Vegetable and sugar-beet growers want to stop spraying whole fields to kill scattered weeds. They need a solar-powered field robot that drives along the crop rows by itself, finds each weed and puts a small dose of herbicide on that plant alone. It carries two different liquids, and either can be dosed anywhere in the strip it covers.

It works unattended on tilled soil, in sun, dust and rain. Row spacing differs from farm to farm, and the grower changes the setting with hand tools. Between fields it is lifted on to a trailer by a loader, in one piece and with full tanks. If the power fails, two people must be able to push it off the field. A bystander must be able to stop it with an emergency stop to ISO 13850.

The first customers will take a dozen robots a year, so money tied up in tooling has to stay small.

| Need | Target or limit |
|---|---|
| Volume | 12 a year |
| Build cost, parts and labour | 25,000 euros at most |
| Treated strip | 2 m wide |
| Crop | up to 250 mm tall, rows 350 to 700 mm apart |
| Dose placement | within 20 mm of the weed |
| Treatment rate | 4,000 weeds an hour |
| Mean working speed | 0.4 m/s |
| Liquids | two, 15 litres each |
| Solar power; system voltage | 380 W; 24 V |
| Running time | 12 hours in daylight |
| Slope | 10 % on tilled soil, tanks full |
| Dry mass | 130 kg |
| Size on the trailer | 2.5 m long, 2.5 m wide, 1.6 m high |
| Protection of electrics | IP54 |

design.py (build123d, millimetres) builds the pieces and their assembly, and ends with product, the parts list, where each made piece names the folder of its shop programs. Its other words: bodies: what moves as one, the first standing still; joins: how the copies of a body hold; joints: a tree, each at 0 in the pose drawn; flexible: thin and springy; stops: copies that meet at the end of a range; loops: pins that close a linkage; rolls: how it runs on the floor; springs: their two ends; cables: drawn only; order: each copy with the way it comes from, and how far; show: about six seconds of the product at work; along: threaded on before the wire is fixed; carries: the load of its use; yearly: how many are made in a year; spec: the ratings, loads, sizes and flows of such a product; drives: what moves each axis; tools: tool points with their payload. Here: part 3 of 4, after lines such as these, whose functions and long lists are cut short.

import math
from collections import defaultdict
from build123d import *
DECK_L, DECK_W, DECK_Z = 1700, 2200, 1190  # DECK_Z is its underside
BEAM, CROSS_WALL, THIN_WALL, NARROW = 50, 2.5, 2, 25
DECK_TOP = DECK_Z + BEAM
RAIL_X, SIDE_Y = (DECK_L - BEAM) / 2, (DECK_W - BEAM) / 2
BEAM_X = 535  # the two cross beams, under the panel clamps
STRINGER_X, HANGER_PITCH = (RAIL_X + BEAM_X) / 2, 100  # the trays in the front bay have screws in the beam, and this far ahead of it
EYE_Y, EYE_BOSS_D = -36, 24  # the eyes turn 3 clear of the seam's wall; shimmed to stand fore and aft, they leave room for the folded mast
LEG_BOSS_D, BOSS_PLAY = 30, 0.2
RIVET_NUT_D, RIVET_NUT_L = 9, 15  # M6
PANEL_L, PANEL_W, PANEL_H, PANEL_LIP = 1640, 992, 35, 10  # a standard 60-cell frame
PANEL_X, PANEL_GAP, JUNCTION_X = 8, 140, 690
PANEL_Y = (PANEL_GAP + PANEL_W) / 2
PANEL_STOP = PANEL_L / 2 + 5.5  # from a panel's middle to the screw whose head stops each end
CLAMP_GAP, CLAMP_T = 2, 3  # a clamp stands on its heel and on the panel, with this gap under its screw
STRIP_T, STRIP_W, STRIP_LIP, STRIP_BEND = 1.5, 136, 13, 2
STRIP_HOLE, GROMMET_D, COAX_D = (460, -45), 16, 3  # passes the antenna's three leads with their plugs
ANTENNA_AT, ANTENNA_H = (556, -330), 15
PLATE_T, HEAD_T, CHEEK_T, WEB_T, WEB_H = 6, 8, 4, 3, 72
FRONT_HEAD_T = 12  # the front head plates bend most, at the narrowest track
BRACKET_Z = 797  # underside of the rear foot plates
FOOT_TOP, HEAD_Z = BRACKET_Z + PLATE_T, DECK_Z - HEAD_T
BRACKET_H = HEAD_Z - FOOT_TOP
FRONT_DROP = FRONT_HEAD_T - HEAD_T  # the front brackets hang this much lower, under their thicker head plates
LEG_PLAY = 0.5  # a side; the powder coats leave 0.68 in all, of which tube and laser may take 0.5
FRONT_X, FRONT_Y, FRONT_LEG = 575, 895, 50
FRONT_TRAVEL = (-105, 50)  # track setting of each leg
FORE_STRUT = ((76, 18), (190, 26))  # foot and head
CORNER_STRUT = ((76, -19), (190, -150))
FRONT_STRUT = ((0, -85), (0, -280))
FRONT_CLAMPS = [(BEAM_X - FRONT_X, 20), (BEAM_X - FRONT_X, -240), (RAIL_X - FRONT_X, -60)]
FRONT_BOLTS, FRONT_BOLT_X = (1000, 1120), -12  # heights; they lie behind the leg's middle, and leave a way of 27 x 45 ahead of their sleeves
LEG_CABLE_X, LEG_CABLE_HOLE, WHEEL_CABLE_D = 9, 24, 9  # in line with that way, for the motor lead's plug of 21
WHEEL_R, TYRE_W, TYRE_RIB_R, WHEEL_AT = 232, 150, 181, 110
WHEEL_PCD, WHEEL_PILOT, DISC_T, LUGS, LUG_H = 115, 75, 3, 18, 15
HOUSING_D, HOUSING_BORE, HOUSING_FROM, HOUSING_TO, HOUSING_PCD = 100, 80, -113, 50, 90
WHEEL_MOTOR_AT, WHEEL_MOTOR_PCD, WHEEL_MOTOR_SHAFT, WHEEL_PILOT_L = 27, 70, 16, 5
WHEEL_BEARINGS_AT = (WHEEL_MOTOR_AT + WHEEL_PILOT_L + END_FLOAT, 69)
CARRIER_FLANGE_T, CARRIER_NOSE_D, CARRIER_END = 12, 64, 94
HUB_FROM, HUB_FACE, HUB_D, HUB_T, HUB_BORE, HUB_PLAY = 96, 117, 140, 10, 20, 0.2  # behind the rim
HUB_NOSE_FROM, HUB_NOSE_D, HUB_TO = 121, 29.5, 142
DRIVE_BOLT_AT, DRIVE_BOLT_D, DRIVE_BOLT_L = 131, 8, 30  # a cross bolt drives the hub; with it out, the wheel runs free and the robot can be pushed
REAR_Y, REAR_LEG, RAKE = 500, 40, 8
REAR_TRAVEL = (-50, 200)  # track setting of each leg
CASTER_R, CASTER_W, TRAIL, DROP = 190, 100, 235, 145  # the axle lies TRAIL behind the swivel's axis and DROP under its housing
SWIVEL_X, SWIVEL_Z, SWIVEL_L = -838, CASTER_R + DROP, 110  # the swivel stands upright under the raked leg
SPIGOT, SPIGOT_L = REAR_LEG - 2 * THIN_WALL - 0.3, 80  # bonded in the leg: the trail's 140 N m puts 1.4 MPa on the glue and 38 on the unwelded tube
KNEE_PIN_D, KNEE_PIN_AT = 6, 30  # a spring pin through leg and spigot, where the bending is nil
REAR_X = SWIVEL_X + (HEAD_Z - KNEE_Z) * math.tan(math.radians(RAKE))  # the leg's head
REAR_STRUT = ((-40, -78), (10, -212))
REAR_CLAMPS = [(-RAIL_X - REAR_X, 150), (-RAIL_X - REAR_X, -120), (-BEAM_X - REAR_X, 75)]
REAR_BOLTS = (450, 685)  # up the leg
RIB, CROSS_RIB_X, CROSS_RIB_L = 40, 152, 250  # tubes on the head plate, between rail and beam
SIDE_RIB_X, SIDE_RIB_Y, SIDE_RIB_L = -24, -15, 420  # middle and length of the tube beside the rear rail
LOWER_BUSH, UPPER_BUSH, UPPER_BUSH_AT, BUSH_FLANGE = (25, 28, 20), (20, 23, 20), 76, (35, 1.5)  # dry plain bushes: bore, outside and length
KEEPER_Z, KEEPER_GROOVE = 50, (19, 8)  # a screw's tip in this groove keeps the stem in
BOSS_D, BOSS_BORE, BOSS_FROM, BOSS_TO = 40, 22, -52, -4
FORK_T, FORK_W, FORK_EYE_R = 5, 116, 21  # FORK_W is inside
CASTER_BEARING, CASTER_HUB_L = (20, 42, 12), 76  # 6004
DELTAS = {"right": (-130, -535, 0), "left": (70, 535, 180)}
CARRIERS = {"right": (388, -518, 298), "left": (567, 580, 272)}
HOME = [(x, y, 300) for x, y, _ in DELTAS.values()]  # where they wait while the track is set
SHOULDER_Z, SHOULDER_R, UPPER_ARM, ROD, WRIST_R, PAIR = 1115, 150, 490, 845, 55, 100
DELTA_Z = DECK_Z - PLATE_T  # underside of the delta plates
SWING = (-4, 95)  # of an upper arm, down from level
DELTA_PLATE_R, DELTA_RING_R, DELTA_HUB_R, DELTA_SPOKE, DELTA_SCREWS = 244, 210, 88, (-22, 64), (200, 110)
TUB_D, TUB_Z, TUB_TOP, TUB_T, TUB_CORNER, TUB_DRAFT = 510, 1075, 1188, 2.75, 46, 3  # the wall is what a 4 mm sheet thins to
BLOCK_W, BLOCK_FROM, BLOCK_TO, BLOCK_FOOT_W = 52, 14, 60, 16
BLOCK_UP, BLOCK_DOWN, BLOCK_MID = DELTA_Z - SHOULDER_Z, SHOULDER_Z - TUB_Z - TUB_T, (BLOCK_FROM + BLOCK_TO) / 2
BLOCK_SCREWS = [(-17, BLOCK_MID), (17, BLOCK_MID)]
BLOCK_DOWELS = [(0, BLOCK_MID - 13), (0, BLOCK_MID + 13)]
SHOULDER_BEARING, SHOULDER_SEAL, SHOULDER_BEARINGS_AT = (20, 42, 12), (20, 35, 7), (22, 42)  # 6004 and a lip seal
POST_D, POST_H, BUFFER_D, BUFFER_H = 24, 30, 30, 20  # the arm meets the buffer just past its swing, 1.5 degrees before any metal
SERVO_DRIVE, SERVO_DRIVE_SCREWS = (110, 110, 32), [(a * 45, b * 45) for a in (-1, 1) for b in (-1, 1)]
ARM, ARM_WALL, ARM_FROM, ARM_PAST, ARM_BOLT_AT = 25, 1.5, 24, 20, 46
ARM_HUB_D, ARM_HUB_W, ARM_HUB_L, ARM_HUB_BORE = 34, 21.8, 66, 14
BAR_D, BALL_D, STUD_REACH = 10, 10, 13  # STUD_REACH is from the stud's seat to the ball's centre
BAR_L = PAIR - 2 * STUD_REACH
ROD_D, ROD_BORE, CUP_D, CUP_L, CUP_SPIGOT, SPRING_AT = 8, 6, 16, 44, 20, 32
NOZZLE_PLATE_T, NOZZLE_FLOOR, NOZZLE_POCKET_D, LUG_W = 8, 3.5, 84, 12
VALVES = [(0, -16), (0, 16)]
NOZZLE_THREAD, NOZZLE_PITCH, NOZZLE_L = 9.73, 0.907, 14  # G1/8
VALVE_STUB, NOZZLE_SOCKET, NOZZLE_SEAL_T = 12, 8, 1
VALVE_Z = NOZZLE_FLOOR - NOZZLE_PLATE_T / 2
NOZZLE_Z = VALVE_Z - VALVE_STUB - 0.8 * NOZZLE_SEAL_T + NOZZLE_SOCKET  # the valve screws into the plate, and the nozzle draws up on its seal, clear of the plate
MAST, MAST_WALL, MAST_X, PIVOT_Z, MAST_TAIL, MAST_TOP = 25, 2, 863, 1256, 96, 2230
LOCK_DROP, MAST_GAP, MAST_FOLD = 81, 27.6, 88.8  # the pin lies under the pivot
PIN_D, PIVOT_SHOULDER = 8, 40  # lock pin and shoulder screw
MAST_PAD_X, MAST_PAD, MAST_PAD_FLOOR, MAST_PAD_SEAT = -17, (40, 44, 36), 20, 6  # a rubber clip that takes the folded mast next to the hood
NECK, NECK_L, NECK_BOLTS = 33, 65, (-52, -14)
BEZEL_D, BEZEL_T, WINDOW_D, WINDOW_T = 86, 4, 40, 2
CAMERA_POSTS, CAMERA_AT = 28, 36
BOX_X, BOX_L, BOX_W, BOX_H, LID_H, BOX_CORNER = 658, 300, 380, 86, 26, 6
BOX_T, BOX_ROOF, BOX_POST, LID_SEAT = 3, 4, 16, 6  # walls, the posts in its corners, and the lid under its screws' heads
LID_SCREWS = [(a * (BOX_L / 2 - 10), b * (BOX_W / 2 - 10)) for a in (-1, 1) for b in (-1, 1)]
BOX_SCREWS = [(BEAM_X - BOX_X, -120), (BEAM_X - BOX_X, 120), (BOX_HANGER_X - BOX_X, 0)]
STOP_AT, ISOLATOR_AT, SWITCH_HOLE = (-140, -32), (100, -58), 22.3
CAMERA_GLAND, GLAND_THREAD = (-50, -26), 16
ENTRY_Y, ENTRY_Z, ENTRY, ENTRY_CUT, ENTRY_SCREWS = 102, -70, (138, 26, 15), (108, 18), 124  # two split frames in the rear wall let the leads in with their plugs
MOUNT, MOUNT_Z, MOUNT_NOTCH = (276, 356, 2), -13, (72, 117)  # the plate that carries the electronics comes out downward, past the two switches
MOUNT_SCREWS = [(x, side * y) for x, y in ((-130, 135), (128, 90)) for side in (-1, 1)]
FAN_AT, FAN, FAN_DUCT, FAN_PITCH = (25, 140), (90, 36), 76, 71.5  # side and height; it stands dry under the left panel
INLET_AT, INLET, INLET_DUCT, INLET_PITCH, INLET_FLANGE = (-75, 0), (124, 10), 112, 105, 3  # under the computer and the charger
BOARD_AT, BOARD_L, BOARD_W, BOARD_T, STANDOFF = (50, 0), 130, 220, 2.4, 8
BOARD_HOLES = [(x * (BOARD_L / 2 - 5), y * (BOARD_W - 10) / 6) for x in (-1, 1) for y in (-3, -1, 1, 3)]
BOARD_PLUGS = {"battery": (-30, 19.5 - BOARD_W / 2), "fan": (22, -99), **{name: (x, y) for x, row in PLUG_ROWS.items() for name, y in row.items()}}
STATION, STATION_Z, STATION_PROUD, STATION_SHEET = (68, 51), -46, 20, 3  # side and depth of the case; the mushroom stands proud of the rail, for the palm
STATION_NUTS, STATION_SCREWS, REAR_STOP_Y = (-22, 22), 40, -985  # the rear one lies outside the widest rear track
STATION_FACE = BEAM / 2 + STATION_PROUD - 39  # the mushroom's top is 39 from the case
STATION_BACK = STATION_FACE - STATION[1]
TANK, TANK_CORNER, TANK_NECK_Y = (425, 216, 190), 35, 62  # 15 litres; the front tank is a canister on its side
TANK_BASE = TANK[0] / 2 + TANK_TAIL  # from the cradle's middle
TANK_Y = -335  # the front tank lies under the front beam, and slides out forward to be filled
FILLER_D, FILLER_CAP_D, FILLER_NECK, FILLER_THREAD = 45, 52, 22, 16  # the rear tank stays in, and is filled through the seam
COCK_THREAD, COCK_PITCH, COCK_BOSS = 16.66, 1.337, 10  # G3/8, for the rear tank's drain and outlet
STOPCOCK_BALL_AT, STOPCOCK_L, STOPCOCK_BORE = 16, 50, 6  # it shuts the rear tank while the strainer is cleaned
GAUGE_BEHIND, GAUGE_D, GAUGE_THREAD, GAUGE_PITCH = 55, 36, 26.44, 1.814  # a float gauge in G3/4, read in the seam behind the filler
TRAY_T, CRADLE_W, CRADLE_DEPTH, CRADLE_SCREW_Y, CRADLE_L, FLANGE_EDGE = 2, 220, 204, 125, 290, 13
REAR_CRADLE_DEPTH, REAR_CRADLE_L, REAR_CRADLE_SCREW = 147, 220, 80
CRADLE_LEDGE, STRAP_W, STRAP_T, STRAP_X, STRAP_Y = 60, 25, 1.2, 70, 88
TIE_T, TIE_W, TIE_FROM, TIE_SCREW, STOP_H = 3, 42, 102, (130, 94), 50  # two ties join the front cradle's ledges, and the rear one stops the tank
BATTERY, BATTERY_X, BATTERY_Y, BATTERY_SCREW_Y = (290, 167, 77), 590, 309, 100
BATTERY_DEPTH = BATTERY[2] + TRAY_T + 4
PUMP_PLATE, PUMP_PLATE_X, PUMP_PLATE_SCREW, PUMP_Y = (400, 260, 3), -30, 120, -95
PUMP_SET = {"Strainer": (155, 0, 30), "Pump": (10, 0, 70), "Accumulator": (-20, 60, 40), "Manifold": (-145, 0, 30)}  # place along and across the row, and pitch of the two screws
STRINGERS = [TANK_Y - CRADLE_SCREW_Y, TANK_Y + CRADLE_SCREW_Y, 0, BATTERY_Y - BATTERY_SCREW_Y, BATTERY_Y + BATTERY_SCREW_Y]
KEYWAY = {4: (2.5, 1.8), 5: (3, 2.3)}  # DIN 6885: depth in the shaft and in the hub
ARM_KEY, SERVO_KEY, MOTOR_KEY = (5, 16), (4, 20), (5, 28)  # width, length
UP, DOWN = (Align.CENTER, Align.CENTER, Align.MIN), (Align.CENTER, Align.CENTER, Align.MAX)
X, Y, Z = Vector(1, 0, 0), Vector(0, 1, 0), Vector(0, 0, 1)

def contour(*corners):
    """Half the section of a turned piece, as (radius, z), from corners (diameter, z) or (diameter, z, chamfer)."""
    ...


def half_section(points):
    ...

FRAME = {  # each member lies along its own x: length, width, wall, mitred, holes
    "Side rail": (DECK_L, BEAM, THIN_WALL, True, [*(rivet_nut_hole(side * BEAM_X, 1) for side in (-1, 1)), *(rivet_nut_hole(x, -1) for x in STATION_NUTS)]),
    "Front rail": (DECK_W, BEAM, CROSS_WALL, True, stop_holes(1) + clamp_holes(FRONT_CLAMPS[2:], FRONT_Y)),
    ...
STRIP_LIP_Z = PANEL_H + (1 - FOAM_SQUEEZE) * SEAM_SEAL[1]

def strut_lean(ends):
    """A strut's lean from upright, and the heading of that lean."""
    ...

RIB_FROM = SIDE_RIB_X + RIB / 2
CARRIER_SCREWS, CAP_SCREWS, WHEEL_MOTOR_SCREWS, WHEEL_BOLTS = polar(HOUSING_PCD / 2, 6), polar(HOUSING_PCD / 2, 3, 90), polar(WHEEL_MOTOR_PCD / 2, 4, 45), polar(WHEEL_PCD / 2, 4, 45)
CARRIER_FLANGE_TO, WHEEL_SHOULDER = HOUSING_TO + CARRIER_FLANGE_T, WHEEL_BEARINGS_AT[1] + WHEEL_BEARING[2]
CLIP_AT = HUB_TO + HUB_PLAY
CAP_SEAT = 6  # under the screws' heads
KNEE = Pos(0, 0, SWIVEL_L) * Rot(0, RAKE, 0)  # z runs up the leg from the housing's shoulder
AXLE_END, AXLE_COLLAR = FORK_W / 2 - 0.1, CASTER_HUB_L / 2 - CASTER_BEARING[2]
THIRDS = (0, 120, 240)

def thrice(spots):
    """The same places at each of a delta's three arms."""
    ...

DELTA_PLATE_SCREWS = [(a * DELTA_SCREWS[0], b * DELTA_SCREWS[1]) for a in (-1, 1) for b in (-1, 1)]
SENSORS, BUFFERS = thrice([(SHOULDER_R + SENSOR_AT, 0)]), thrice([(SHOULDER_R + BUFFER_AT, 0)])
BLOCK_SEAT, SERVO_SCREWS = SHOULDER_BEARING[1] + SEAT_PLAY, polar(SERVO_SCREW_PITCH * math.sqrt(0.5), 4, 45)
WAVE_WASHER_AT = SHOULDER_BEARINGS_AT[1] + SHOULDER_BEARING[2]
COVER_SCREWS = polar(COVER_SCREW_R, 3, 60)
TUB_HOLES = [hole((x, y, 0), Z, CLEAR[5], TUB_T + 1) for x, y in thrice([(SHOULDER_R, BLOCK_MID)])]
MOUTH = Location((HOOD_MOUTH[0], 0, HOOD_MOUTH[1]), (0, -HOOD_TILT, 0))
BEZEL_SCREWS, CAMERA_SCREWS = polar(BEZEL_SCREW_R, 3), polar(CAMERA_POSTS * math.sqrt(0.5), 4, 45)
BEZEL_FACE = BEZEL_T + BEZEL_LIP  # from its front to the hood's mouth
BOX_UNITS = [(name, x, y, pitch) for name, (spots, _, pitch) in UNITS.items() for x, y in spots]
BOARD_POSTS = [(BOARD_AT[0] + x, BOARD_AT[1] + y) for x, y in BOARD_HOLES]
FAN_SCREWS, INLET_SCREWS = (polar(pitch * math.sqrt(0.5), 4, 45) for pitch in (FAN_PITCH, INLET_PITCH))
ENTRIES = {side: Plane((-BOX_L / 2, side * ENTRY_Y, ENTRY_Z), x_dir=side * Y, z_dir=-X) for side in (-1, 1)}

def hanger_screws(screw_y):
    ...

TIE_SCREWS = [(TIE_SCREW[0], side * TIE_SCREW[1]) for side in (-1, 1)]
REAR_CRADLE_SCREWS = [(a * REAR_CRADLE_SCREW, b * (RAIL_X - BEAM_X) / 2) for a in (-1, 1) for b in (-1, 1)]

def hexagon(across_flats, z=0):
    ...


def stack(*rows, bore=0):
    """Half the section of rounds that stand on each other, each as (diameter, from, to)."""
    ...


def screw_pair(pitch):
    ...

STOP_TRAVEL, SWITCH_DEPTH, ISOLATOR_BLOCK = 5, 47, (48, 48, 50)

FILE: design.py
def make_isolator_contacts():
    with BuildPart() as contacts:
        with Locations((0, 0, -13)):
            Box(*ISOLATOR_BLOCK, align=DOWN)
        fillet(contacts.edges().filter_by(Axis.Z), 4)
    return contacts.part


def make_battery():
    with BuildPart() as battery:
        Box(*BATTERY, align=UP)
        fillet(battery.edges().filter_by(Axis.X), 4)
        with Locations((BATTERY[0] / 2, -50, BATTERY[2] / 2)):
            Box(24, 30, 20)  # keyed plug
    return battery.part


def tank_section(x, less=0, y=0, narrow=0):
    _, width, height = TANK
    with BuildSketch(Plane((x, y, height / 2), x_dir=Y, z_dir=X)) as section:
        RectangleRounded(width - 2 * less - narrow, height - 2 * less, TANK_CORNER - min(less, 10))
    return section.sketch


TANK_SHOULDER, TANK_NECK_X = TANK[0] / 2 - 48, TANK[0] / 2 - 30


def make_front_tank():
    """A canister on its side, with its handle and neck toward +x."""
    end, middle = TANK[0] / 2, TANK[2] / 2
    with BuildPart() as tank:
        loft([tank_section(-TANK_BASE, 10), tank_section(10 - TANK_BASE), tank_section(TANK_SHOULDER - 20), tank_section(end - 30, 5, 4, 8), tank_section(end - 10, 14, 9, 18), tank_section(end, 26, 12, 24)], ruled=True)
        with BuildSketch(Plane.YZ.offset(end + 1), mode=Mode.PRIVATE) as wells:  # beside the handle
            with Locations(*[(-55, middle + side * 70) for side in (-1, 1)]):
                RectangleRounded(190, 110, 28)
        for well in extrude(wells.sketch, -39, mode=Mode.PRIVATE).solids():
            add(well.fillet(12, well.edges().group_by(Axis.X)[0]), mode=Mode.SUBTRACT)
        with BuildSketch(Plane((end - 29, -4, middle))):
            SlotOverall(80, 16, rotation=90)
        extrude(amount=30, both=True, mode=Mode.SUBTRACT)  # for the fingers
        with Locations((end, TANK_NECK_Y + 26, middle)):
            Box(2 * (end - TANK_NECK_X), 100, TANK[2], mode=Mode.SUBTRACT)  # the neck's shelf
        loft([tank_section(2 - TANK_BASE, 11), tank_section(11 - TANK_BASE, 2), tank_section(TANK_SHOULDER - 20, 2), tank_section(end - 40, 6, 3, 6)], ruled=True, mode=Mode.SUBTRACT)
        with Locations(Location((TANK_NECK_X, TANK_NECK_Y + 8, middle), (0, 90, 0))):
            Hole(20, 45)
    return tank.part


def make_tank_cap():
    with BuildPart() as cap:
        revolve(half_section(contour((5, 0), (52, 0), (52, 24, 2), (10, 24), (10, 34), (5, 34))), Axis.Z)
    return cap.part


REAR_OUTLET_AT, GAUGE_AT = (-TANK[0] / 2 - COCK_BOSS, TANK_NECK_Y + 8, TANK[2] / 2), (0, -GAUGE_BEHIND, TANK[2] + COCK_BOSS)


def make_rear_tank():
    """A flat tank with a filler and a gauge's boss on top, a drain underneath, and an outlet with a dip tube at its -x end."""
    end, (outlet_x, outlet_y, outlet_z), dip = TANK[0] / 2, REAR_OUTLET_AT, 32
    with BuildPart() as tank:
        loft([tank_section(-end, 10), tank_section(10 - end), tank_section(end - 10), tank_section(end, 10)], ruled=True)
        with Locations((0, 0, TANK[2])):
            Cylinder(FILLER_D / 2, FILLER_NECK, align=UP)
        extrude(tank_section(12 - end, 2), TANK[0] - 24, mode=Mode.SUBTRACT)
        with Locations(GAUGE_AT):
            Cylinder(GAUGE_D / 2, COCK_BOSS + 1, align=DOWN)
            Hole(GAUGE_THREAD / 2, 2 * COCK_BOSS)
        with Locations(Location(REAR_OUTLET_AT, (0, -90, 0))):
            Cylinder(14, COCK_BOSS, align=DOWN)
            Cylinder(7, dip + 7, align=DOWN)
            Cylinder(COCK_THREAD / 2, COCK_BOSS, align=DOWN, mode=Mode.SUBTRACT)
        with Locations((outlet_x + dip, outlet_y, outlet_z)):
            Cylinder(5, outlet_z - 6, align=DOWN)
            Cylinder(STOPCOCK_BORE / 2, outlet_z - 6, align=DOWN, mode=Mode.SUBTRACT)
        with Locations(Location(REAR_OUTLET_AT, (0, -90, 0))):
            Cylinder(STOPCOCK_BORE / 2 + 1, dip + 4, align=DOWN, mode=Mode.SUBTRACT)
        with Locations((0, 0, TANK[2] + FILLER_NECK)):
            Hole(FILLER_D / 2 - 3, 2 * FILLER_NECK)
        Cylinder(14, COCK_BOSS, align=DOWN)
        Cylinder(COCK_THREAD / 2, 3 * COCK_BOSS, mode=Mode.SUBTRACT)
    return tank.part


def make_drain_cock():
    with BuildPart() as cock:  # it is drawn shut and in one piece
        revolve(stack((12, -44, -28), (24, -28, 0), (COCK_THREAD, 0, COCK_BOSS - 1)), Axis.Z)
        with Locations((15, 0, -15)):
            Box(8, 36, 10)  # handle
    return cock.part


def make_stopcock_body():
    """The ball's centre is the origin; it screws in toward -z, and its stem stands along +x."""
    seat, tip = -STOPCOCK_BALL_AT, STOPCOCK_L - STOPCOCK_BALL_AT
    with BuildPart() as body:
        revolve(stack((COCK_THREAD, seat + 1 - COCK_BOSS, seat), (21, seat, -seat), (8, -seat, tip)), Axis.Z)
        extrude(hexagon(22, seat), 6)
        with Locations(Rot(0, 90, 0)):
            Cylinder(5, 16, align=UP)
            Cylinder(2.6, 16, align=UP, mode=Mode.SUBTRACT)
        Sphere(5.7, mode=Mode.SUBTRACT)
        Hole(STOPCOCK_BORE / 2)
    return body.part


def make_stopcock_handle():
    """Drawn open, along the pipe."""
    with BuildPart() as handle:
        Sphere(5.6)
        with Locations(Rot(0, 90, 0)):
            Cylinder(2.5, 18, align=UP)
        Hole(STOPCOCK_BORE / 2)
        with BuildSketch(Plane.YZ.offset(16.3)):
            Circle(5)
            SlotOverall(28, 6, rotation=90)
        extrude(amount=10)
    return handle.part


def make_level_gauge():
    """Its float climbs a twisted strip in a cage, and turns the pointer under the sealed glass."""
    top, reach = 12, GAUGE_D / 2 - 4
    with BuildPart() as gauge:  # float and cage are drawn as one rod
        revolve(stack((20, 8 - GAUGE_AT[2], -COCK_BOSS - 2), (GAUGE_THREAD, -COCK_BOSS - 2, 0), (GAUGE_D, 0, top)), Axis.Z)
        with BuildSketch(Plane.XY.offset(top)):
            with PolarLocations(reach - 2, 7, -45, 270, endpoint=True):
                Rectangle(4, 0.8)  # a tick for each 2.5 litres
            Rectangle(1.2, reach - 5, align=(Align.CENTER, Align.MIN))
        extrude(amount=-0.5, mode=Mode.SUBTRACT)
    return gauge.part


def make_filler_cap():
    with BuildPart() as cap:
        revolve(half_section(contour((0, 0), (FILLER_D, 0), (FILLER_D, -FILLER_THREAD), (FILLER_CAP_D, -FILLER_THREAD), (FILLER_CAP_D, 6, 2), (0, 6))), Axis.Z)
    return cap.part


def make_tank_strap():
    """Goes round the tank, through the cradle's slots and under its floor."""
    with BuildPart() as strap:  # without its cam buckle
        for more, mode in ((STRAP_T, Mode.ADD), (0, Mode.SUBTRACT)):
            with BuildSketch(Plane.YZ):
                RectangleRounded(TANK[1] + 2 * more, TANK[2] + 2 * more, TANK_CORNER + more)
                with Locations((0, -TANK[2] / 2 - TRAY_T - more)):
                    Rectangle(2 * (STRAP_Y + more), TANK_CORNER, align=(Align.CENTER, Align.MIN))
            extrude(amount=STRAP_W / 2, both=True, mode=mode)
    return strap.part


def make_battery_strap():
    with BuildPart() as strap:
        with BuildSketch(Plane.XZ):
            RectangleRounded(BATTERY[0] + 2 * STRAP_T, BATTERY[2] + TRAY_T + 2 * STRAP_T, STRAP_T)
            Rectangle(BATTERY[0], BATTERY[2] + TRAY_T, mode=Mode.SUBTRACT)
        extrude(amount=STRAP_W / 2, both=True)
    return strap.part


PORT_Z, PUMP_THREAD = -28, 11  # the pump set's hose tails under their plate, and the depth of its threads


def pump_screws(unit):
    return screw_pair(PUMP_SET[unit][2])


def make_pump():
    with BuildPart() as pump:
        Box(90, 44, 12, align=DOWN)
        with Locations(Location((-12, 0, PORT_Z), (0, 90, 0))):
            Cylinder(21, 90)  # motor
        with Locations((48, 0, PORT_Z - 2)):
            Box(34, 50, 50)  # diaphragm head
        with Locations(*pump_screws("Pump")):
            Hole(2, PUMP_THREAD)
    return pump.part


def make_strainer():
    with BuildPart() as strainer:
        Box(44, 36, 38, align=DOWN)
        revolve(half_section(contour((0, -76), (32, -76, 5), (32, -38), (0, -38))), Axis.Z)
        with Locations(*pump_screws("Strainer")):
            Hole(2, PUMP_THREAD)
    return strainer.part


def make_accumulator():
    with BuildPart() as vessel:
        Box(64, 30, 40, align=DOWN)  # its foot, with a hose tail at each end
        revolve(half_section([(0, -125), (32, -125, 22), (32, -40, 12), (0, -40)]), Axis.Z)
        with Locations(*pump_screws("Accumulator")):
            Hole(2, PUMP_THREAD)
    return vessel.part


def make_manifold():
    with BuildPart() as manifold:
        Box(44, 30, 40, align=DOWN)
        revolve(stack((20, -68, -40)), Axis.Z)  # pressure regulator
        with Locations(*pump_screws("Manifold")):
            Hole(2, PUMP_THREAD)
    return manifold.part


# ---------------------------------------------------------------- Where each copy goes, on which body, and in which order

PLACES, BODIES = defaultdict(list), defaultdict(list, deck=[])
# Screws without a lock nut are set with threadlocker, and the wheel drives' flanges are laid in liquid gasket; neither is drawn or listed as a join
JOINS, JOINTS, LOOPS, STOPS, SPRINGS, DRIVES, TOOLS, WHEELS, CABLES, ORDER = ([] for _ in range(10))
FLIP, TO_X, TO_Y, TO_MINUS_Y = Rot(180, 0, 0), Rot(0, 90, 0), Rot(-90, 0, 0), Rot(90, 0, 0)  # these turn z to -z, x, y and -y
SIDES = {"right": -1, "left": 1}


def point(frame, *at):
    return (frame * Pos(*at)).position


def way(frame, local):
    return point(frame, *local) - frame.position


def copy(piece, where, body="deck"):
    PLACES[piece].append(where)
    BODIES[body].append(f"{piece}-{len(PLACES[piece])}")
    return BODIES[body][-1]


def step(steps, names, come=None, travel=0, **more):
    steps.append({"put": names, **({"from": tuple(come), "travel": travel} if come else {}), **more})


def put(steps, piece, where, body="deck", come=Z, travel=60, **more):
    """Places one copy or a list of them as the next step; come is in the coordinates of the first."""
    places = where if isinstance(where, list) else [where]
    names = [copy(piece, place, body) for place in places]
    step(steps, names, way(places[0], come) if steps and come else None, travel, **more)
    return list(names) if isinstance(where, list) else names[0]


def bring(name, steps, come, travel, into=ORDER):
    """What was built aside goes in as one."""
    into.append({"group": name, "steps": steps})
    step(into, ["@" + name], come, travel)


def join(kind, first, *others):
    JOINS.extend([first, other, kind] for other in others)


def joint(name, kind, on, moves, at, axis, **more):
    JOINTS.append({"name": name, "type": kind, "on": on, "moves": moves, "at": tuple(at), "axis": tuple(axis), **more})


def pattern(frame, spots, z=0, turn=Location()):
    return [frame * Pos(x, y, z) * turn for x, y in spots]


def bearing(steps, size, where, shaft, housing, come):
    """A ball bearing goes on to its shaft; shaft and housing are bodies. Gives its inner and outer ring."""
    rings = [copy(f"Bearing {size} inner ring", where, shaft), copy(f"Bearing {size} outer ring", where, housing)]
    step(steps, rings, way(where, come), 90)
    return rings


def through_bolts(steps, places, body, bolt, nut, grip):
    """Bolts from +z of each place, which lies in the middle of the grip, and their nuts from the other side."""
    bolts = put(steps, bolt, [place * Pos(0, 0, grip / 2) for place in places], body, travel=grip + 25)
    put(steps, nut, [place * FLIP * Pos(0, 0, grip / 2) for place in places], body, travel=20)
    return bolts


def shoulder_bolt(steps, screw, place, body):
    """A shoulder screw as a pin: its nut draws up against the shoulder's end, at this place, and squeezes nothing."""
    put(steps, screw, place, body)
    put(steps, "Washer M6", place * FLIP, body, travel=15)
    put(steps, "Lock nut M6", place * FLIP * Pos(0, 0, 1.6), body, travel=15)


def hang(spots, thickness, screw="Screw M6x16"):
    """Screws from below, into the frame's rivet nuts."""
    return put(ORDER, screw, [Pos(x, y, DECK_Z - thickness) * FLIP for x, y in spots], travel=22)

def build_frame():
    """TIG welded in a jig."""
    members = []

    def member(piece, x, y, turn):
        place = Pos(x, y, DECK_Z + BEAM / 2) * Rot(0, 0, turn)
        members.append((piece, place, put(ORDER, piece, place)))
        return members[-1][2]

    cross = {RAIL_X: member("Front rail", RAIL_X, 0, 90)}
    sides = [member("Side rail", 0, side * SIDE_Y, 90 + 90 * side) for side in (-1, 1)]
    cross.update({-RAIL_X: member("Rear rail", -RAIL_X, 0, -90), BEAM_X: member("Front beam", BEAM_X, 0, 90), -BEAM_X: member("Rear beam", -BEAM_X, 0, 90)})
    for rail in sides:
        join("weld", rail, *cross.values())
    spine = member("Spine", 0, 0, 0)
    join("weld", spine, cross[BEAM_X], cross[-BEAM_X])
    for rail, (x, y, _) in zip(sides, DELTAS.values()):
        for side in (-1, 1):
            join("weld", member("Bearer", x + side * DELTA_SCREWS[0], math.copysign(SIDE_Y / 2, y), math.copysign(90, y)), spine, rail)
    for y in STRINGERS:
        join("weld", member("Stringer", STRINGER_X, y, 0 if y else 180), cross[BEAM_X], cross[RAIL_X])
    for x in (BEAM_X, -BEAM_X):
        join("weld", put(ORDER, "Eye boss", Pos(x, EYE_Y, DECK_TOP)), cross[x])
    for y in (-MAST_GAP / 2, MAST_GAP / 2 + PLATE_T):
        join("weld", put(ORDER, "Mast cheek", Pos(MAST_X, y, PIVOT_Z) * TO_MINUS_Y, come=X), cross[RAIL_X])
    for piece, place, name in members:
        if spots := [place * Pos(h["at"]) for h in FRAME[piece][4] if h["d"] == LEG_BOSS_D]:
            join("weld", name, *put(ORDER, "Leg boss", spots))
    for piece, place, name in members:
        for side, turn in ((1, Location()), (-1, FLIP)):
            if spots := [place * Pos(h["at"]) * turn for h in FRAME[piece][4] if h["d"] == RIVET_NUT_D and h["at"][2] * side > 0]:
                join("crimp", name, *put(ORDER, "Rivet nut M6", spots, travel=20))


def flat_plate(frame, side, z, thickness):
    """The right bracket takes the left one's plates turned over."""
    return frame * Pos(0, 0, z) if side > 0 else frame * Pos(0, 0, z + thickness) * FLIP


def build_bracket(body, end, frame, side, leg, struts, clamps, travel):
    """A welded bracket under three screws; slackened, it slides along the cross members to suit the rows. The last strut is the inner one."""
    steps = []
    foot = put(steps, f"{end} foot plate", flat_plate(frame, side, BRACKET_Z, PLATE_T), body)
    faces = (-leg / 2 - LEG_PLAY, leg / 2 + LEG_PLAY + CHEEK_T)
    uprights = put(steps, f"{end} cheek", [frame * Pos(0, y, FOOT_TOP) * TO_MINUS_Y for y in faces], body, come=Y)
    inner_cheek = uprights[side < 0]
    for piece, ends in struts:
        ends = [(x, side * y) for x, y in ends]
        lean, heading = strut_lean(ends)
        base = frame * Pos(*ends[0], FOOT_TOP) * Rot(0, 0, heading)
        uprights.append(put(steps, piece, base * Rot(0, lean, 0), body))
    join("weld", foot, *uprights)
    join("weld", put(steps, f"{end} web", base * TO_MINUS_Y * Pos(0, 0, -WEB_T / 2), body, come=Y, travel=100), foot, inner_cheek, uprights[-1])
    if end == "Front":
        join("weld", put(steps, "Fore web", frame * Pos(0, faces[side > 0], FOOT_TOP) * TO_MINUS_Y, body, come=-side * Z, travel=20), foot, uprights[side > 0], uprights[2])
    thick = FRONT_HEAD_T if end == "Front" else HEAD_T
    head = put(steps, f"{end} head plate", flat_plate(frame, side, HEAD_Z, thick), body, come=side * Z)
    join("weld", head, *uprights)
    if end == "Rear":
        ribs = (("Rear cross rib", Pos(CROSS_RIB_X, -CROSS_RIB_L / 2, 0) * Rot(0, 0, 90)), ("Rear rib", Pos(RIB_FROM, 0, 0)),
                ("Rear side rib", Pos(SIDE_RIB_X, side * SIDE_RIB_Y - SIDE_RIB_L / 2, 0) * Rot(0, 0, 90)))
        cross, along, beside = (put(steps, piece, frame * Pos(0, 0, DECK_Z + RIB / 2) * place, body) for piece, place in ribs)
        join("weld", head, cross, along, beside)
        join("weld", along, cross, beside)
    bring(f"{body} bracket", steps, -Z, 60)
    spots = [(x, side * y) for x, y in clamps]
    put(ORDER, "Washer M8", pattern(frame, spots, HEAD_Z, FLIP), travel=10)
    screws = put(ORDER, "Screw M8x30", pattern(frame, spots, HEAD_Z - 1.6, FLIP), travel=30)
    # The screws hold the setting by friction; the front legs are set with the carriers parked
    parked = {"after": reach(*HOME)} if end == "Front" else {}
    joint(f"{body} track", "slide", "deck", body, point(frame, *spots[2], HEAD_Z + thick), side * Y, range=travel, holds_by=[screws[2], head], **parked)
    STOPS.extend({"joint": f"{body} track", "at": at, "between": [head, screws[2]]} for at in travel)
    return head


def build_front_leg(name, side):
    leg, wheel = f"{name} front leg", f"{name} wheel"
    frame = Pos(FRONT_X, side * FRONT_Y, 0)
    struts = [("Fore strut", FORE_STRUT), ("Corner strut", CORNER_STRUT), ("Front strut", FRONT_STRUT)]
    head = build_bracket(leg, "Front", frame * Pos(0, 0, -FRONT_DROP), side, FRONT_LEG, struts, FRONT_CLAMPS, FRONT_TRAVEL)

    axle = frame * Pos(0, 0, WHEEL_R) * Rot(0, 0, 90 - 90 * side) * TO_Y
    out, spindle, gearing, steps = way(axle, Z), [], [], []
    shaft = put(spindle, "Hub shaft", axle, wheel)
    rings = [bearing(spindle, 6205, axle * Pos(0, 0, z), wheel, leg, come) for z, come in zip(WHEEL_BEARINGS_AT, (-Z, Z))]
    carrier = put(gearing, "Bearing carrier", axle, leg)
    bring(f"{name} hub spindle", spindle, -out, 100, gearing)
    seal = put(gearing, "Wheel seal", axle * Pos(0, 0, CARRIER_END - 1) * FLIP, leg, come=-Z, travel=40)
    join("press", shaft, *(inner for inner, _ in rings))
    join("press", carrier, seal)
    flange = axle * Pos(0, 0, WHEEL_MOTOR_AT)
    motor = [copy("Wheel motor", flange, leg), copy("Wheel motor shaft", flange, wheel)]
    step(gearing, motor, -out, 45)
    put(gearing, "Screw M5x16", pattern(flange, WHEEL_MOTOR_SCREWS, -6, FLIP), leg, travel=20)

    housing, tube = put(steps, "Drive housing", axle, leg), put(steps, "Front leg", frame * Pos(0, 0, WHEEL_R), leg)
    bolts = [frame * Pos(FRONT_BOLT_X, 0, z) * Rot(-90 * side, 0, 0) for z in FRONT_BOLTS]
    join("weld", housing, tube)
    join("glue", tube, *put(steps, "Front sleeve", bolts, leg))
    bring(f"{name} gearing", gearing, out, 170, steps)
    put(steps, "Screw M5x20", pattern(axle, CARRIER_SCREWS, CARRIER_FLANGE_TO), leg, travel=25)
    put(steps, "Drive cap", axle * Pos(0, 0, HOUSING_FROM), leg, come=-Z, travel=20)
    put(steps, "Screw M5x16", pattern(axle, CAP_SCREWS, HOUSING_FROM - CAP_SEAT, FLIP), leg, travel=25)
    put(steps, "Wheel hub", axle, wheel, travel=55)
    put(steps, "Circlip", axle * Pos(0, 0, CLIP_AT), wheel, travel=10)
    shoulder_bolt(steps, "Drive bolt", axle * Pos(HUB_NOSE_D / 2 - DRIVE_BOLT_L, 0, DRIVE_BOLT_AT) * TO_X, wheel)
    bring(leg, steps, -Z, BRACKET_H + 20)
    through_bolts(ORDER, bolts, leg, "Bolt M8x70", "Lock nut M8", FRONT_LEG + 2 * (LEG_PLAY + CHEEK_T))
    join("press", head, put(ORDER, "Cable bush", frame * Pos(LEG_CABLE_X, 0, DECK_Z), leg, travel=15))  # once the motor's lead is through

    middle = axle * Pos(0, 0, WHEEL_AT)
    rim, tyre = copy("Drive rim", middle, wheel), copy("Drive tyre", Pos(middle.position) * TO_Y, wheel)
    step(ORDER, [rim, tyre], out, 100)
    put(ORDER, "Bolt M10x16", pattern(axle, WHEEL_BOLTS, HUB_FACE + DISC_T), wheel, travel=25)
    joint(wheel, "hinge", leg, wheel, middle.position, Y)
    DRIVES.append({"joint": wheel, "by": motor, "rated": 40, "peak": 80, "speed": 112, "brake": True})  # 0.38 N m x 160, less the losses of three stages
    WHEELS.append([wheel, tyre])


def build_rear_leg(name, side):
    leg, fork, wheel = f"{name} rear leg", f"{name} fork", f"{name} caster wheel"
    build_bracket(leg, "Rear", Pos(REAR_X, side * REAR_Y, 0), side, REAR_LEG, [("Rear strut", REAR_STRUT)], REAR_CLAMPS, REAR_TRAVEL)

    swivel = Pos(SWIVEL_X, side * REAR_Y, SWIVEL_Z)
    knee = swivel * KNEE
    steps, forks, hub = [], [], []
    housing = put(steps, "Swivel housing", swivel, leg)
    tube, bolts = put(steps, "Rear leg", knee, leg, travel=SPIGOT_L + 10), [knee * Pos(0, 0, z) * Rot(-90 * side, 0, 0) for z in REAR_BOLTS]
    join("glue", housing, tube)  # epoxy, on bare faces
    join("press", housing, put(steps, "Knee pin", knee * Pos(0, 0, KNEE_PIN_AT) * TO_Y, leg))
    join("glue", tube, *put(steps, "Rear sleeve", bolts, leg))
    join("press", housing, put(steps, "Upper bush", swivel * Pos(0, 0, UPPER_BUSH_AT) * FLIP, leg, travel=110), put(steps, "Lower bush", swivel * FLIP, leg, travel=30))
    boss = put(forks, "Fork boss", swivel, fork)
    join("weld", boss, put(forks, "Left fork arm", swivel, fork, come=Y), put(forks, "Right fork arm", swivel, fork, come=-Y))
    put(forks, "Swivel stem", swivel, fork)
    put(forks, "Washer 10x30", swivel * Pos(0, 0, BOSS_FROM) * FLIP, fork, travel=10)
    put(forks, "Bolt M10x20", swivel * Pos(0, 0, BOSS_FROM - 2.5) * FLIP, fork, travel=25)
    bring(fork, forks, -Z, 110, steps)
    put(steps, "Button screw M6x10", swivel * Pos(-REAR_LEG / 2, 0, KEEPER_Z) * Rot(0, -90, 0), leg, travel=15)

    axle = swivel * Pos(-TRAIL, 0, -DROP) * TO_Y
    rim, tyre = copy("Caster rim", axle, wheel), copy("Caster tyre", axle, wheel)
    step(hub, [rim, tyre])
    pin = put(hub, "Caster axle", axle, fork, travel=120)
    for turn in (Location(), FLIP):
        inner, outer = bearing(hub, 6004, axle * turn * Pos(0, 0, AXLE_COLLAR), fork, wheel, Z)
        join("press", pin, inner)
        join("press", rim, outer)
        put(hub, "Axle spacer", axle * turn * Pos(0, 0, CASTER_HUB_L / 2), fork, travel=25)
    bring(wheel, hub, -Z, 260, steps)
    for turn in (Location(), FLIP):
        put(steps, "Button screw M8x16", axle * turn * Pos(0, 0, FORK_W / 2 + FORK_T), fork, travel=20)
    bring(leg, steps, way(knee, -Z), BRACKET_H + 30)
    through_bolts(ORDER, bolts, leg, "Bolt M8x60", "Lock nut M8", REAR_LEG + 2 * (LEG_PLAY + CHEEK_T))
    joint(f"{name} swivel", "hinge", leg, fork, swivel.position, Z)
    joint(wheel, "hinge", fork, wheel, axle.position, Y)
    WHEELS.append([wheel, tyre])


def delta_frame(name):
    x, y, turn = DELTAS[name]
    return Pos(x, y, 0) * Rot(0, 0, turn)


def shoulder_frame(name, k):
    """x runs out from the delta's middle, y down, z along the shoulder's axis."""
    return delta_frame(name) * Rot(0, 0, THIRDS[k]) * Pos(SHOULDER_R, 0, SHOULDER_Z) * TO_Y


def arm_angle(name, k, carrier):
    """How far an upper arm hangs under level when the carrier stands there."""
    wrist = point(shoulder_frame(name, k).inverse(), *carrier) + WRIST_R * X
    reach = (wrist.length**2 + UPPER_ARM**2 - ROD**2) / (2 * UPPER_ARM)
    return math.degrees(math.atan2(wrist.Y, wrist.X) - math.acos(reach / math.hypot(wrist.X, wrist.Y)))


def reach(right, left):
    """The shoulders' turns that bring the two carriers to these places."""
    return {f"{name} shoulder {k + 1}": round(arm_angle(name, k, goal) - arm_angle(name, k, CARRIERS[name]), 1) for name, goal in zip(DELTAS, (right, left)) for k in range(3)}


def arm_frame(name, k):
    return shoulder_frame(name, k) * Rot(0, 0, arm_angle(name, k, CARRIERS[name]))


def carrier_frame(name):
    return Pos(CARRIERS[name]) * Rot(0, 0, DELTAS[name][2])


def stud_frames(name, k, side):
    """The seats of the ball studs at the elbow and at the carrier, on one side of an arm."""
    elbow = arm_frame(name, k) * Pos(UPPER_ARM, 0, 0)
    wrist = carrier_frame(name) * Rot(0, 0, THIRDS[k]) * Pos(WRIST_R, 0, 0) * TO_Y
    return [frame * Rot(90 - 90 * side, 0, 0) * Pos(0, 0, BAR_L / 2) for frame in (elbow, wrist)]


def rod_frame(name, k, side):
    """z runs from the elbow's ball to the carrier's, and x away from the other rod of the pair."""
    seats = stud_frames(name, k, side)
    top, bottom = (point(seat, 0, 0, STUD_REACH) for seat in seats)
    along, out = (bottom - top).normalized(), way(seats[0], Z)
    return Location(Plane(top, x_dir=out - along * out.dot(along), z_dir=along))


def rod_body(name, k, side):
    return f"{name} rod {k + 1}{'ab'[side > 0]}"


def build_shoulder(name, k):
    """One of six like shoulders, with its upper arm. Gives its steps."""
    frame, swung, arm = shoulder_frame(name, k), arm_frame(name, k), f"{name} arm {k + 1}"
    back, spindle, steps, limb = way(frame, Z), [], [], []
    shaft = put(spindle, "Shoulder shaft", swung, arm)
    rings = [bearing(spindle, 6004, frame * Pos(0, 0, z), arm, "deck", come) for z, come in zip(SHOULDER_BEARINGS_AT, (-Z, Z))]
    block = put(steps, "Shoulder block", frame)
    dowels = put(steps, "Dowel", [frame * Pos(u, 6 - BLOCK_UP, v) * TO_MINUS_Y for u, v in BLOCK_DOWELS], travel=15)
    bring(f"{arm} spindle", spindle, back, 75, steps)
    seal = put(steps, "Shoulder seal", frame * Pos(0, 0, BLOCK_FROM + 0.5), come=-Z, travel=40)
    join("press", shaft, *(inner for inner, _ in rings))
    join("press", block, seal, *dowels)
    put(steps, "Wave washer", frame * Pos(0, 0, WAVE_WASHER_AT), travel=15)
    flange = Pos(0, 0, BLOCK_TO) * FLIP
    servo = [copy("Servo", frame * flange), copy("Servo shaft", swung * flange, arm)]
    step(steps, servo, back, 40)
    join("glue", shaft, servo[1])
    put(steps, "Screw M4x14", pattern(frame, SERVO_SCREWS, BLOCK_TO + 6), travel=20)
    put(steps, "Arm key", swung * Pos(ARM_HUB_BORE / 2 - KEYWAY[ARM_KEY[0]][0], 0, 0) * TO_X, arm, travel=15)

    tube = put(limb, "Upper arm", swung, arm)
    join("glue", tube, put(limb, "Arm hub", swung, arm, come=-X), put(limb, "Elbow bar", swung * Pos(UPPER_ARM, 0, 0), arm))
    through_bolts(limb, [swung * Pos(ARM_BOLT_AT, 0, 0) * TO_MINUS_Y], arm, "Screw M4x35", "Lock nut M4", ARM)
    join("press", tube, put(limb, "Arm plug", swung * Pos(UPPER_ARM + ARM_PAST, 0, 0) * TO_X, arm, travel=20))
    bring(arm, limb, -back, 30, steps)
    put(steps, "Washer 5x20", swung * Pos(0, 0, -ARM_HUB_W / 2) * FLIP, arm, travel=10)
    put(steps, "Screw M5x12", swung * Pos(0, 0, -ARM_HUB_W / 2 - 1.2) * FLIP, arm, travel=20)

    angle = arm_angle(name, k, CARRIERS[name])
    # The buffer ends the upward swing; the controller keeps the three shoulders together inside the working room, clear of legs and tanks
    joint(f"{name} shoulder {k + 1}", "hinge", "deck", arm, frame.position, back, range=[round(end - angle, 1) for end in SWING])
    DRIVES.append({"joint": f"{name} shoulder {k + 1}", "by": servo, "rated": 6, "peak": 15, "speed": 500, "brake": True})  # 0.22 N m x 36, less the reducer's losses
    return steps


def build_delta(name):
    base, steps = delta_frame(name) * Pos(0, 0, DELTA_Z), []
    put(steps, "Delta plate", base)
    put(steps, "Servo drive", base, come=-Z)
    put(steps, "Screw M4x14", pattern(base, SERVO_DRIVE_SCREWS, PLATE_T), travel=20)
    put(steps, "Buffer post", pattern(base, BUFFERS, 0, FLIP), travel=20)
    put(steps, "Screw M8x16", pattern(base, BUFFERS, PLATE_T), travel=20)
    put(steps, "Arm buffer", pattern(base, BUFFERS, -POST_H, FLIP), travel=20)
    sensors = pattern(base, SENSORS, 0, Rot(0, 0, 90))
    for k, sensor in enumerate(sensors):
        feeler = []
        put(feeler, "Home sensor", sensor)
        put(feeler, "Sensor nut", sensor * Pos(0, 0, PLATE_T), travel=15)
        bring(f"{name} sensor {k + 1}", feeler, Z, 70, steps)
    put(steps, "Sensor nut", [sensor * FLIP for sensor in sensors], travel=60)
    for k in range(3):
        bring(f"{name} shoulder {k + 1}", build_shoulder(name, k), -Z, 60, steps)
    put(steps, "Screw M6x16", pattern(base, thrice([(SHOULDER_R + u, v) for u, v in BLOCK_SCREWS]), PLATE_T), travel=20)
    bring(f"{name} delta", steps, -Z, 60)
    hang([tuple(point(base, x, y, 0))[:2] for x, y in DELTA_PLATE_SCREWS], PLATE_T, "Screw M6x20")
    tub = delta_frame(name) * Pos(0, 0, TUB_Z)
    put(ORDER, "Tub", tub, come=-Z, travel=600)
    seats = [tub * Pos(h["at"]) * FLIP for h in TUB_HOLES]
    put(ORDER, "Washer 5x20", seats, travel=10)
    put(ORDER, "Screw M5x12", [seat * Pos(0, 0, 1.2) for seat in seats], travel=20)

    frame, carrier, steps = carrier_frame(name), f"{name} carrier", []
    plate = put(steps, "Nozzle plate", frame, carrier)
    put(steps, "Valve", pattern(frame, VALVES, VALVE_Z), carrier, travel=20)
    put(steps, "Nozzle seal", pattern(frame, VALVES, NOZZLE_Z - NOZZLE_SOCKET), carrier, come=-Z, travel=10)
    put(steps, "Nozzle", pattern(frame, VALVES, NOZZLE_Z, FLIP), carrier, travel=20)
    put(steps, "Valve cover", frame * Pos(0, 0, NOZZLE_PLATE_T / 2), carrier, travel=90)
    put(steps, "Tapping screw 2.9x16", pattern(frame, COVER_SCREWS, -NOZZLE_PLATE_T / 2, FLIP), carrier, travel=20)
    TOOLS.append({"on": plate, "at": tuple(point(frame, 0, 0, NOZZLE_Z - NOZZLE_L)), "payload_kg": 0.3})
    for k in range(3):
        build_rods(name, k, steps)


def build_rods(name, k, carrier_steps):
    """A pair of rods with their ball joints; a spring at each end takes up the play and keeps the rods from spinning."""
    arm, carrier = f"{name} arm {k + 1}", f"{name} carrier"
    for side in (-1, 1):
        frame, rod, steps = rod_frame(name, k, side), rod_body(name, k, side), []
        seats = stud_frames(name, k, side)
        out, tube = way(seats[0], Z), put(steps, "Rod", frame, rod)
        for place, seat, body in zip((frame, frame * Pos(0, 0, ROD) * FLIP), seats, (arm, carrier)):
            unit = [copy("Ball socket", place, rod), copy("Ball stud", seat, body)]
            step(steps, unit, way(place, -Z), 30)
            join("glue", tube, unit[0])
        bring(rod, steps, out, 60)
        joint(f"{rod} elbow", "ball", arm, rod, frame.position, out)
        if (k, side) == (0, -1):
            bring(carrier, carrier_steps, -out, 60)
            joint(f"{name} wrist", "ball", rod, carrier, point(frame, 0, 0, ROD), out)
        else:
            LOOPS.append({"type": "ball", "between": [rod, carrier], "at": tuple(point(frame, 0, 0, ROD)), "axis": tuple(out)})
    for along in (SPRING_AT, ROD - SPRING_AT):
        ends = [point(rod_frame(name, k, side), 0, 0, along) for side in (-1, 1)]
        place = Location(Plane(ends[0], x_dir=out.cross(way(frame, Y)), z_dir=out))
        spring = put(ORDER, "Rod spring", place, rod_body(name, k, -1), come=None, in_place="threaded")  # stretched from 80 and hooked in
        SPRINGS.append({"copy": spring, "from": [rod_body(name, k, -1), tuple(ends[0])], "to": [rod_body(name, k, 1), tuple(ends[1])]})


BOX = Pos(BOX_X, 0, DECK_Z)
MOUNT_AT = BOX * Pos(0, 0, MOUNT_Z - MOUNT[2])
BOARD = BOX * Pos(*BOARD_AT, MOUNT_Z - STANDOFF) * FLIP


def build_control_box():
    steps = []
    put(steps, "Control box", BOX)
    entries = [BOX * Location(entry) for entry in ENTRIES.values()]
    for entry in entries:
        put(steps, "Entry frame", entry, travel=20)
        through_bolts(steps, pattern(entry, screw_pair(ENTRY_SCREWS), (ENTRY[2] - BOX_T) / 2), "deck", "Screw M4x25", "Lock nut M4", ENTRY[2] + BOX_T)
    fan = BOX * Pos(*FAN_AT, 0)
    put(steps, "Filter fan", fan, travel=20)
    put(steps, "Button screw M4x12", pattern(fan, FAN_SCREWS, -BOX_ROOF, FLIP), travel=15)
    gland, stop = (BOX * Pos(BOX_L / 2, *at) * TO_X for at in (CAMERA_GLAND, STOP_AT))
    isolator = BOX * Pos(ISOLATOR_AT[0], BOX_W / 2, ISOLATOR_AT[1]) * TO_Y
    put(steps, "Gland", gland, travel=15)
    put(steps, "Gland nut", gland * Pos(0, 0, -BOX_T) * FLIP, travel=10)
    button = [copy("Stop button body", stop), copy("Stop button head", stop, "stop button")]
    step(steps, button, X, 20)
    put(steps, "Isolator", isolator, travel=20)
    for place, unit in ((stop, "Stop button"), (isolator, "Isolator")):
        put(steps, f"{unit} nut", place * Pos(0, 0, -BOX_T) * FLIP, travel=15)
        put(steps, f"{unit} contacts", place, come=-Z, travel=10)
    joint("stop button", "slide", "deck", "stop button", stop.position, -X, range=[0, STOP_TRAVEL], holds_by=button)
    bring("control box", steps, -Z, 60)
    put(ORDER, "Sealing washer", pattern(BOX, BOX_SCREWS, -BOX_ROOF, FLIP), travel=10)
    hang([(BOX_X + x, y) for x, y in BOX_SCREWS], BOX_ROOF + 2, "Screw M6x20")

    steps = []
    plate = put(steps, "Mounting plate", MOUNT_AT)
    join("press", plate, *put(steps, "Standoff", pattern(MOUNT_AT, BOARD_POSTS, MOUNT[2], FLIP), come=-Z, travel=15))
    for unit, x, y, pitch in BOX_UNITS:
        put(steps, unit, MOUNT_AT * Pos(x, y, 0), come=-Z)
        put(steps, "Button screw M4x10", pattern(MOUNT_AT * Pos(x, y, 0), screw_pair(pitch), MOUNT[2]), travel=15)
    put(steps, "Control board", BOARD, travel=12)
    put(steps, "Screw M3x6", pattern(BOARD, BOARD_HOLES, BOARD_T), travel=12)
    bring("electronics", steps, -Z, 100)
    put(ORDER, "Button screw M4x10", pattern(MOUNT_AT, MOUNT_SCREWS, 0, FLIP), travel=15)

    steps, lid = [], BOX * Pos(0, 0, -BOX_H - LID_H) * FLIP
    inlet = lid * Pos(*INLET_AT, 0)
    put(steps, "Box lid", lid)
    put(steps, "Inlet filter", inlet, travel=20)
    through_bolts(steps, pattern(inlet, INLET_SCREWS, (INLET_FLANGE - BOX_T) / 2), "deck", "Button screw M4x12", "Lock nut M4", INLET_FLANGE + BOX_T)
    bring("lid", steps, -Z, 40)
    put(ORDER, "Screw M4x14", pattern(BOX, LID_SCREWS, -BOX_H - LID_SEAT, FLIP), travel=40)


REAR_CRADLE = Pos(-STRINGER_X, 0, DECK_Z) * Rot(0, 0, -90)
TANKS = {"front": Pos(BEAM_X, TANK_Y, DECK_Z - CRADLE_DEPTH + TRAY_T), "rear": REAR_CRADLE * Pos(0, 0, TRAY_T - REAR_CRADLE_DEPTH)}
TANK_OUTLET = Pos(TANK_NECK_X, TANK_NECK_Y + 8, TANK[2] / 2) * TO_X
STOPCOCK = TANKS["rear"] * Pos(REAR_OUTLET_AT) * Rot(0, 0, 180) * TO_X * Pos(0, 0, STOPCOCK_BALL_AT)  # its handle hangs down
BATTERY_AT = Pos(BATTERY_X, BATTERY_Y, DECK_Z - BATTERY_DEPTH + TRAY_T)
PUMP_SETS = {end: Pos(PUMP_PLATE_X, 0, DECK_Z - PUMP_PLATE[2]) * Rot(0, 0, turn) for end, turn in (("front", 0), ("rear", 180))}


def build_supplies():
    """Tanks, battery and pumps."""
    front = Pos(BEAM_X, TANK_Y, DECK_Z)
    cradles = {"front": ("Cradle side", [front, front * Rot(0, 0, 180)], hanger_screws(CRADLE_SCREW_Y)), "rear": ("Rear cradle", [REAR_CRADLE], REAR_CRADLE_SCREWS)}
    for end, (piece, places, screws) in cradles.items():
        steps = []
        cradle, tank = put(steps, piece, places), [copy(f"{end.capitalize()} tank", TANKS[end])]
        if end == "front":
            for tie, place in zip(("Cradle tie", "Cradle stop"), places):
                put(steps, tie, place * Pos(0, 0, -CRADLE_DEPTH - TIE_T), come=-Z)
                through_bolts(steps, pattern(place, TIE_SCREWS, (TRAY_T - TIE_T) / 2 - CRADLE_DEPTH), "deck", "Button screw M4x12", "Lock nut M4", TRAY_T + TIE_T)
            step(steps, [*tank, copy("Tank cap", TANKS[end] * TANK_OUTLET)], Z, 210)
        else:
            step(steps, tank, Z, 210)
            put(steps, "Drain cock", TANKS[end] * Pos(0, 0, -COCK_BOSS), come=-Z, travel=20)
            stopcock = [copy("Stopcock body", STOPCOCK), copy("Stopcock handle", STOPCOCK, "stopcock")]
            step(steps, stopcock, way(STOPCOCK, Z), 20)
            joint("stopcock", "hinge", "deck", "stopcock", STOPCOCK.position, way(STOPCOCK, -X), range=[0, 90], holds_by=stopcock)
        for x in (-STRAP_X, STRAP_X):  # buckled
            join("tie", put(steps, "Tank strap", TANKS[end] * Pos(x, 0, TANK[2] / 2), come=None, in_place="tied"), tank[0], *cradle)
        bring(f"{end} tank", steps, -Z, 100)
        hang([tuple(point(places[0], x, y, 0))[:2] for x, y in screws], TRAY_T)
    steps = []
    held = put(steps, "Battery tray", Pos(BEAM_X, BATTERY_Y, DECK_Z)), put(steps, "Battery", BATTERY_AT, travel=90)
    join("tie", put(steps, "Battery strap", BATTERY_AT * Pos(0, 0, (BATTERY[2] - TRAY_T) / 2), come=None, in_place="tied"), *held)  # closed by hook and loop
    bring("battery", steps, -Z, 150)
    hang([(BEAM_X + x, BATTERY_Y + y) for x, y in hanger_screws(BATTERY_SCREW_Y)], TRAY_T)
    steps = []
    put(steps, "Pump plate", PUMP_SETS["front"])
    for unit, (x, y, _) in PUMP_SET.items():
        places = [frame * Pos(x, PUMP_Y + y, 0) for frame in PUMP_SETS.values()]
        put(steps, unit, places, come=-Z)
        put(steps, "Button screw M4x12", [screw for place in places for screw in pattern(place, pump_screws(unit), PUMP_PLATE[2])], travel=15)
    bring("pumps", steps, -Z, 60)
    hang([(PUMP_PLATE_X + side * PUMP_PLATE_SCREW, 0) for side in (-1, 1)], PUMP_PLATE[2])


STATIONS = {"right": Pos(0, -SIDE_Y, DECK_Z) * Rot(0, 0, 180), "rear": Pos(-RAIL_X, REAR_STOP_Y, DECK_Z) * Rot(0, 0, 90), "left": Pos(0, SIDE_Y, DECK_Z)}


def build_stops():
    """The stop buttons under the rails; each bracket is screwed up before its button hides the screws."""
    for name, frame in STATIONS.items():
        put(ORDER, "Stop bracket", frame, come=-Z)
        hang([tuple(point(frame, x, 0, 0))[:2] for x in STATION_NUTS], STATION_SHEET)
        face = frame * Pos(0, STATION_FACE, STATION_Z) * TO_Y
        button = [copy("Stop station", face), copy("Stop station head", face, f"{name} stop")]
        step(ORDER, button, way(face, Z), 60)
        back = frame * Pos(0, STATION_BACK - STATION_SHEET, STATION_Z) * TO_MINUS_Y
        put(ORDER, "Button screw M4x10", pattern(back, screw_pair(STATION_SCREWS)), travel=15)
        joint(f"{name} stop", "slide", "deck", f"{name} stop", face.position, way(face, -Z), range=[0, STOP_TRAVEL], holds_by=button)


def build_roof():
    """The panels, held at their outer edges by clamps, at the seam by the strip, and at their ends by screw heads. Gives the mast's pad."""
    panels = []
    for side in (-1, 1):
        place = Pos(PANEL_X, side * PANEL_Y, DECK_TOP)
        panels.append([copy("Panel frame", place), copy("Panel laminate", place)])
        step(ORDER, panels[-1], Z, 60)
        join("glue", *panels[-1])
        clamps = [Pos(x, side * SIDE_Y, DECK_TOP) * Rot(0, 0, 90 - 90 * side) for x in (-BEAM_X, BEAM_X)]
        join("clamp", panels[-1][0], *put(ORDER, "Panel clamp", clamps))
        put(ORDER, "Screw M6x20", [clamp * Pos(0, 0, CLAMP_GAP + CLAMP_T) for clamp in clamps], travel=45)
        put(ORDER, "Screw M6x16", pattern(place, screw_pair(2 * PANEL_STOP)), travel=45)
    steps, floor, seal_y = [], DECK_TOP + STRIP_T, (PANEL_GAP + PANEL_LIP) / 2
    strip = put(steps, "Seam strip", Pos(0, 0, DECK_TOP))
    join("glue", strip, *put(steps, "Seam seal", [Pos(PANEL_X, side * seal_y, DECK_TOP + STRIP_LIP_Z) for side in (-1, 1)], come=-Z))
    bring("seam", steps, Z, 60)
    put(ORDER, "Filler cap", TANKS["rear"] * Pos(0, 0, TANK[2] + FILLER_NECK), travel=30)
    put(ORDER, "Level gauge", TANKS["rear"] * Pos(GAUGE_AT), travel=TANK[2] + 20)
    put(ORDER, "Grommet", Pos(*STRIP_HOLE, DECK_TOP), travel=10)
    put(ORDER, "Screw M6x16", [Pos(x, -EYE_Y, floor) for x in (-BEAM_X, BEAM_X)])
    put(ORDER, "Eye bolt", [Pos(x, EYE_Y, floor) for x in (-BEAM_X, BEAM_X)])
    join("glue", panels[0][1], put(ORDER, "Antenna", Pos(*ANTENNA_AT, DECK_TOP + PANEL_H - 1)))
    pad = put(ORDER, "Mast pad", Pos(MAST_PAD_X, 0, floor))
    put(ORDER, "Screw M6x20", Pos(MAST_PAD_X, 0, floor + MAST_PAD_SEAT), travel=45)
    return pad


PIVOT, HOOD_AT = Pos(MAST_X, 0, PIVOT_Z), Pos(MAST_X, 0, MAST_TOP)
BEZEL = HOOD_AT * MOUTH * Pos(0, 0, -BEZEL_FACE)

def build_mast(pad):
    eye, steps = [], []
    join("glue", put(eye, "Camera bezel", BEZEL, "mast"), put(eye, "Camera window", BEZEL, "mast", come=-Z, travel=10))
    put(eye, "Bezel gasket", BEZEL * Pos(0, 0, BEZEL_T), "mast", travel=40)
    put(eye, "Camera", BEZEL * Pos(0, 0, CAMERA_AT), "mast", travel=40)
    put(eye, "Tapping screw 2.9x9.5", pattern(BEZEL, CAMERA_SCREWS, CAMERA_AT + 1.6), "mast", travel=15)
    mast = put(steps, "Mast", PIVOT, "mast")
    for turn in (TO_Y, TO_MINUS_Y):
        join("press", mast, put(steps, "Pivot bush", PIVOT * turn * Pos(0, 0, MAST / 2), "mast", travel=10))
    join("glue", mast, put(steps, "Mast plug", PIVOT * Pos(0, 0, -MAST_TAIL), "mast", come=-Z, travel=15))
    put(steps, "Camera hood", HOOD_AT, "mast", travel=NECK_L + 10)
    through_bolts(steps, [HOOD_AT * Pos(0, 0, z) * TO_MINUS_Y for z in NECK_BOLTS], "mast", "Screw M4x40", "Lock nut M4", NECK)
    bring("camera", eye, way(BEZEL, -Z), 70, steps)
    put(steps, "Tapping screw 2.9x13", pattern(BEZEL, BEZEL_SCREWS, 0, FLIP), "mast", travel=20)
    bring("mast", steps, X, 60)
    grip = MAST_GAP + 2 * PLATE_T
    shoulder_bolt(ORDER, "Pivot screw", PIVOT * TO_MINUS_Y * Pos(0, 0, grip / 2 - PIVOT_SHOULDER), "deck")
    place = PIVOT * Pos(0, grip / 2, -LOCK_DROP) * TO_Y
    pin = put(ORDER, "Lock pin", place, "lock pin", travel=55)
    joint("lock pin", "slide", "deck", "lock pin", place.position, Y, range=[0, 55], loose=True)  # its balls lock it until the button is pressed
    # Folded, the mast lies in the seam, and the hood stands about 110 over the panels
    joint("mast fold", "hinge", "deck", "mast", PIVOT.position, -Y, range=[0, MAST_FOLD], holds_by=[pin, mast], after={"lock pin": 55})
    STOPS.append({"joint": "mast fold", "at": MAST_FOLD, "between": [mast, pad]})


def build_robot():
    build_frame()
    for name in DELTAS:
        build_delta(name)
    for name, side in SIDES.items():
        build_front_leg(name, side)
        build_rear_leg(name, side)
    build_control_box()
    build_supplies()
    build_stops()
    build_mast(build_roof())


def copies(piece, shape):
    return [place * shape for place in PLACES[piece]]


# ---------------------------------------------------------------- Cables and hoses
# They are tied to the frame, the first arm and its rod every 200 or so; ties and plug bodies are not drawn

OVER = DECK_TOP + 16  # runs lie over the frame, under the panels' laminate
LOOM_AT, LOOM_PITCH = 17.5, 5  # a delta's two hoses and valve cable lie beside its first arm, and part there for the two rods
# At each joint they hang free in a loop, which bends and doesn't twist. Each loop's least length, and the most that its ties come apart
# with the carrier anywhere within 540 of the delta's axis: shoulder 180 and 150, elbow 230 and 185, wrist 320 and 280 (the cable 290 and 260)
SHOULDER_TIES = (-50, -85, -55), 44  # over the delta plate's window, from the shoulder; and along the arm
ELBOW_TIES, WRIST_TIE = (70, 120), 230  # before and after the elbow; and up the rod, from where the loop runs to the valve


def via(frame, *corners):
    return [point(frame, *corner) for corner in corners]


def bight(body, frame, at, along):
    """A place that a free loop passes as it is drawn, and its direction there; nothing ties it."""
    return body, point(frame, *at), way(frame, along).normalized()


def cable(d, finish, *runs):
    """Each run is a body and the corners at which the cable is tied to it; they are rounded. Between two runs it hangs free, through the bights listed there."""
    radius, through = 3.5 * d, []
    for body, corners, *heading in runs:
        if heading:
            through.append([body, tuple(corners), tuple(heading[0])])
            continue
        spots = [Vector(corner) for corner in corners]
        ways = [(b - a).normalized() for a, b in zip(spots, spots[1:])]
        points = [(spots[0], ways[0])]
        for spot, before, after in zip(spots[1:], ways, ways[1:]):
            if (half := math.radians(before.get_angle(after) / 2)) > 0.01:
                back, inward = radius * math.tan(half), (after - before).normalized()
                middle = [(spot + inward * (radius / math.cos(half) - radius), (before + after).normalized())] if half > 0.4 else []
                points += [(spot - before * back, before), *middle, (spot + after * back, after)]
        through += [[body, tuple(at), tuple(along)] for at, along in [*points, (spots[-1], ways[-1])]]
    CABLES.append({"d": d, "finish": finish, "through": through})


def lead(d, *corners, finish="black rubber"):
    cable(d, finish, ("deck", corners))


def plug(name):
    return point(BOARD, *BOARD_PLUGS[name], BOARD_T)
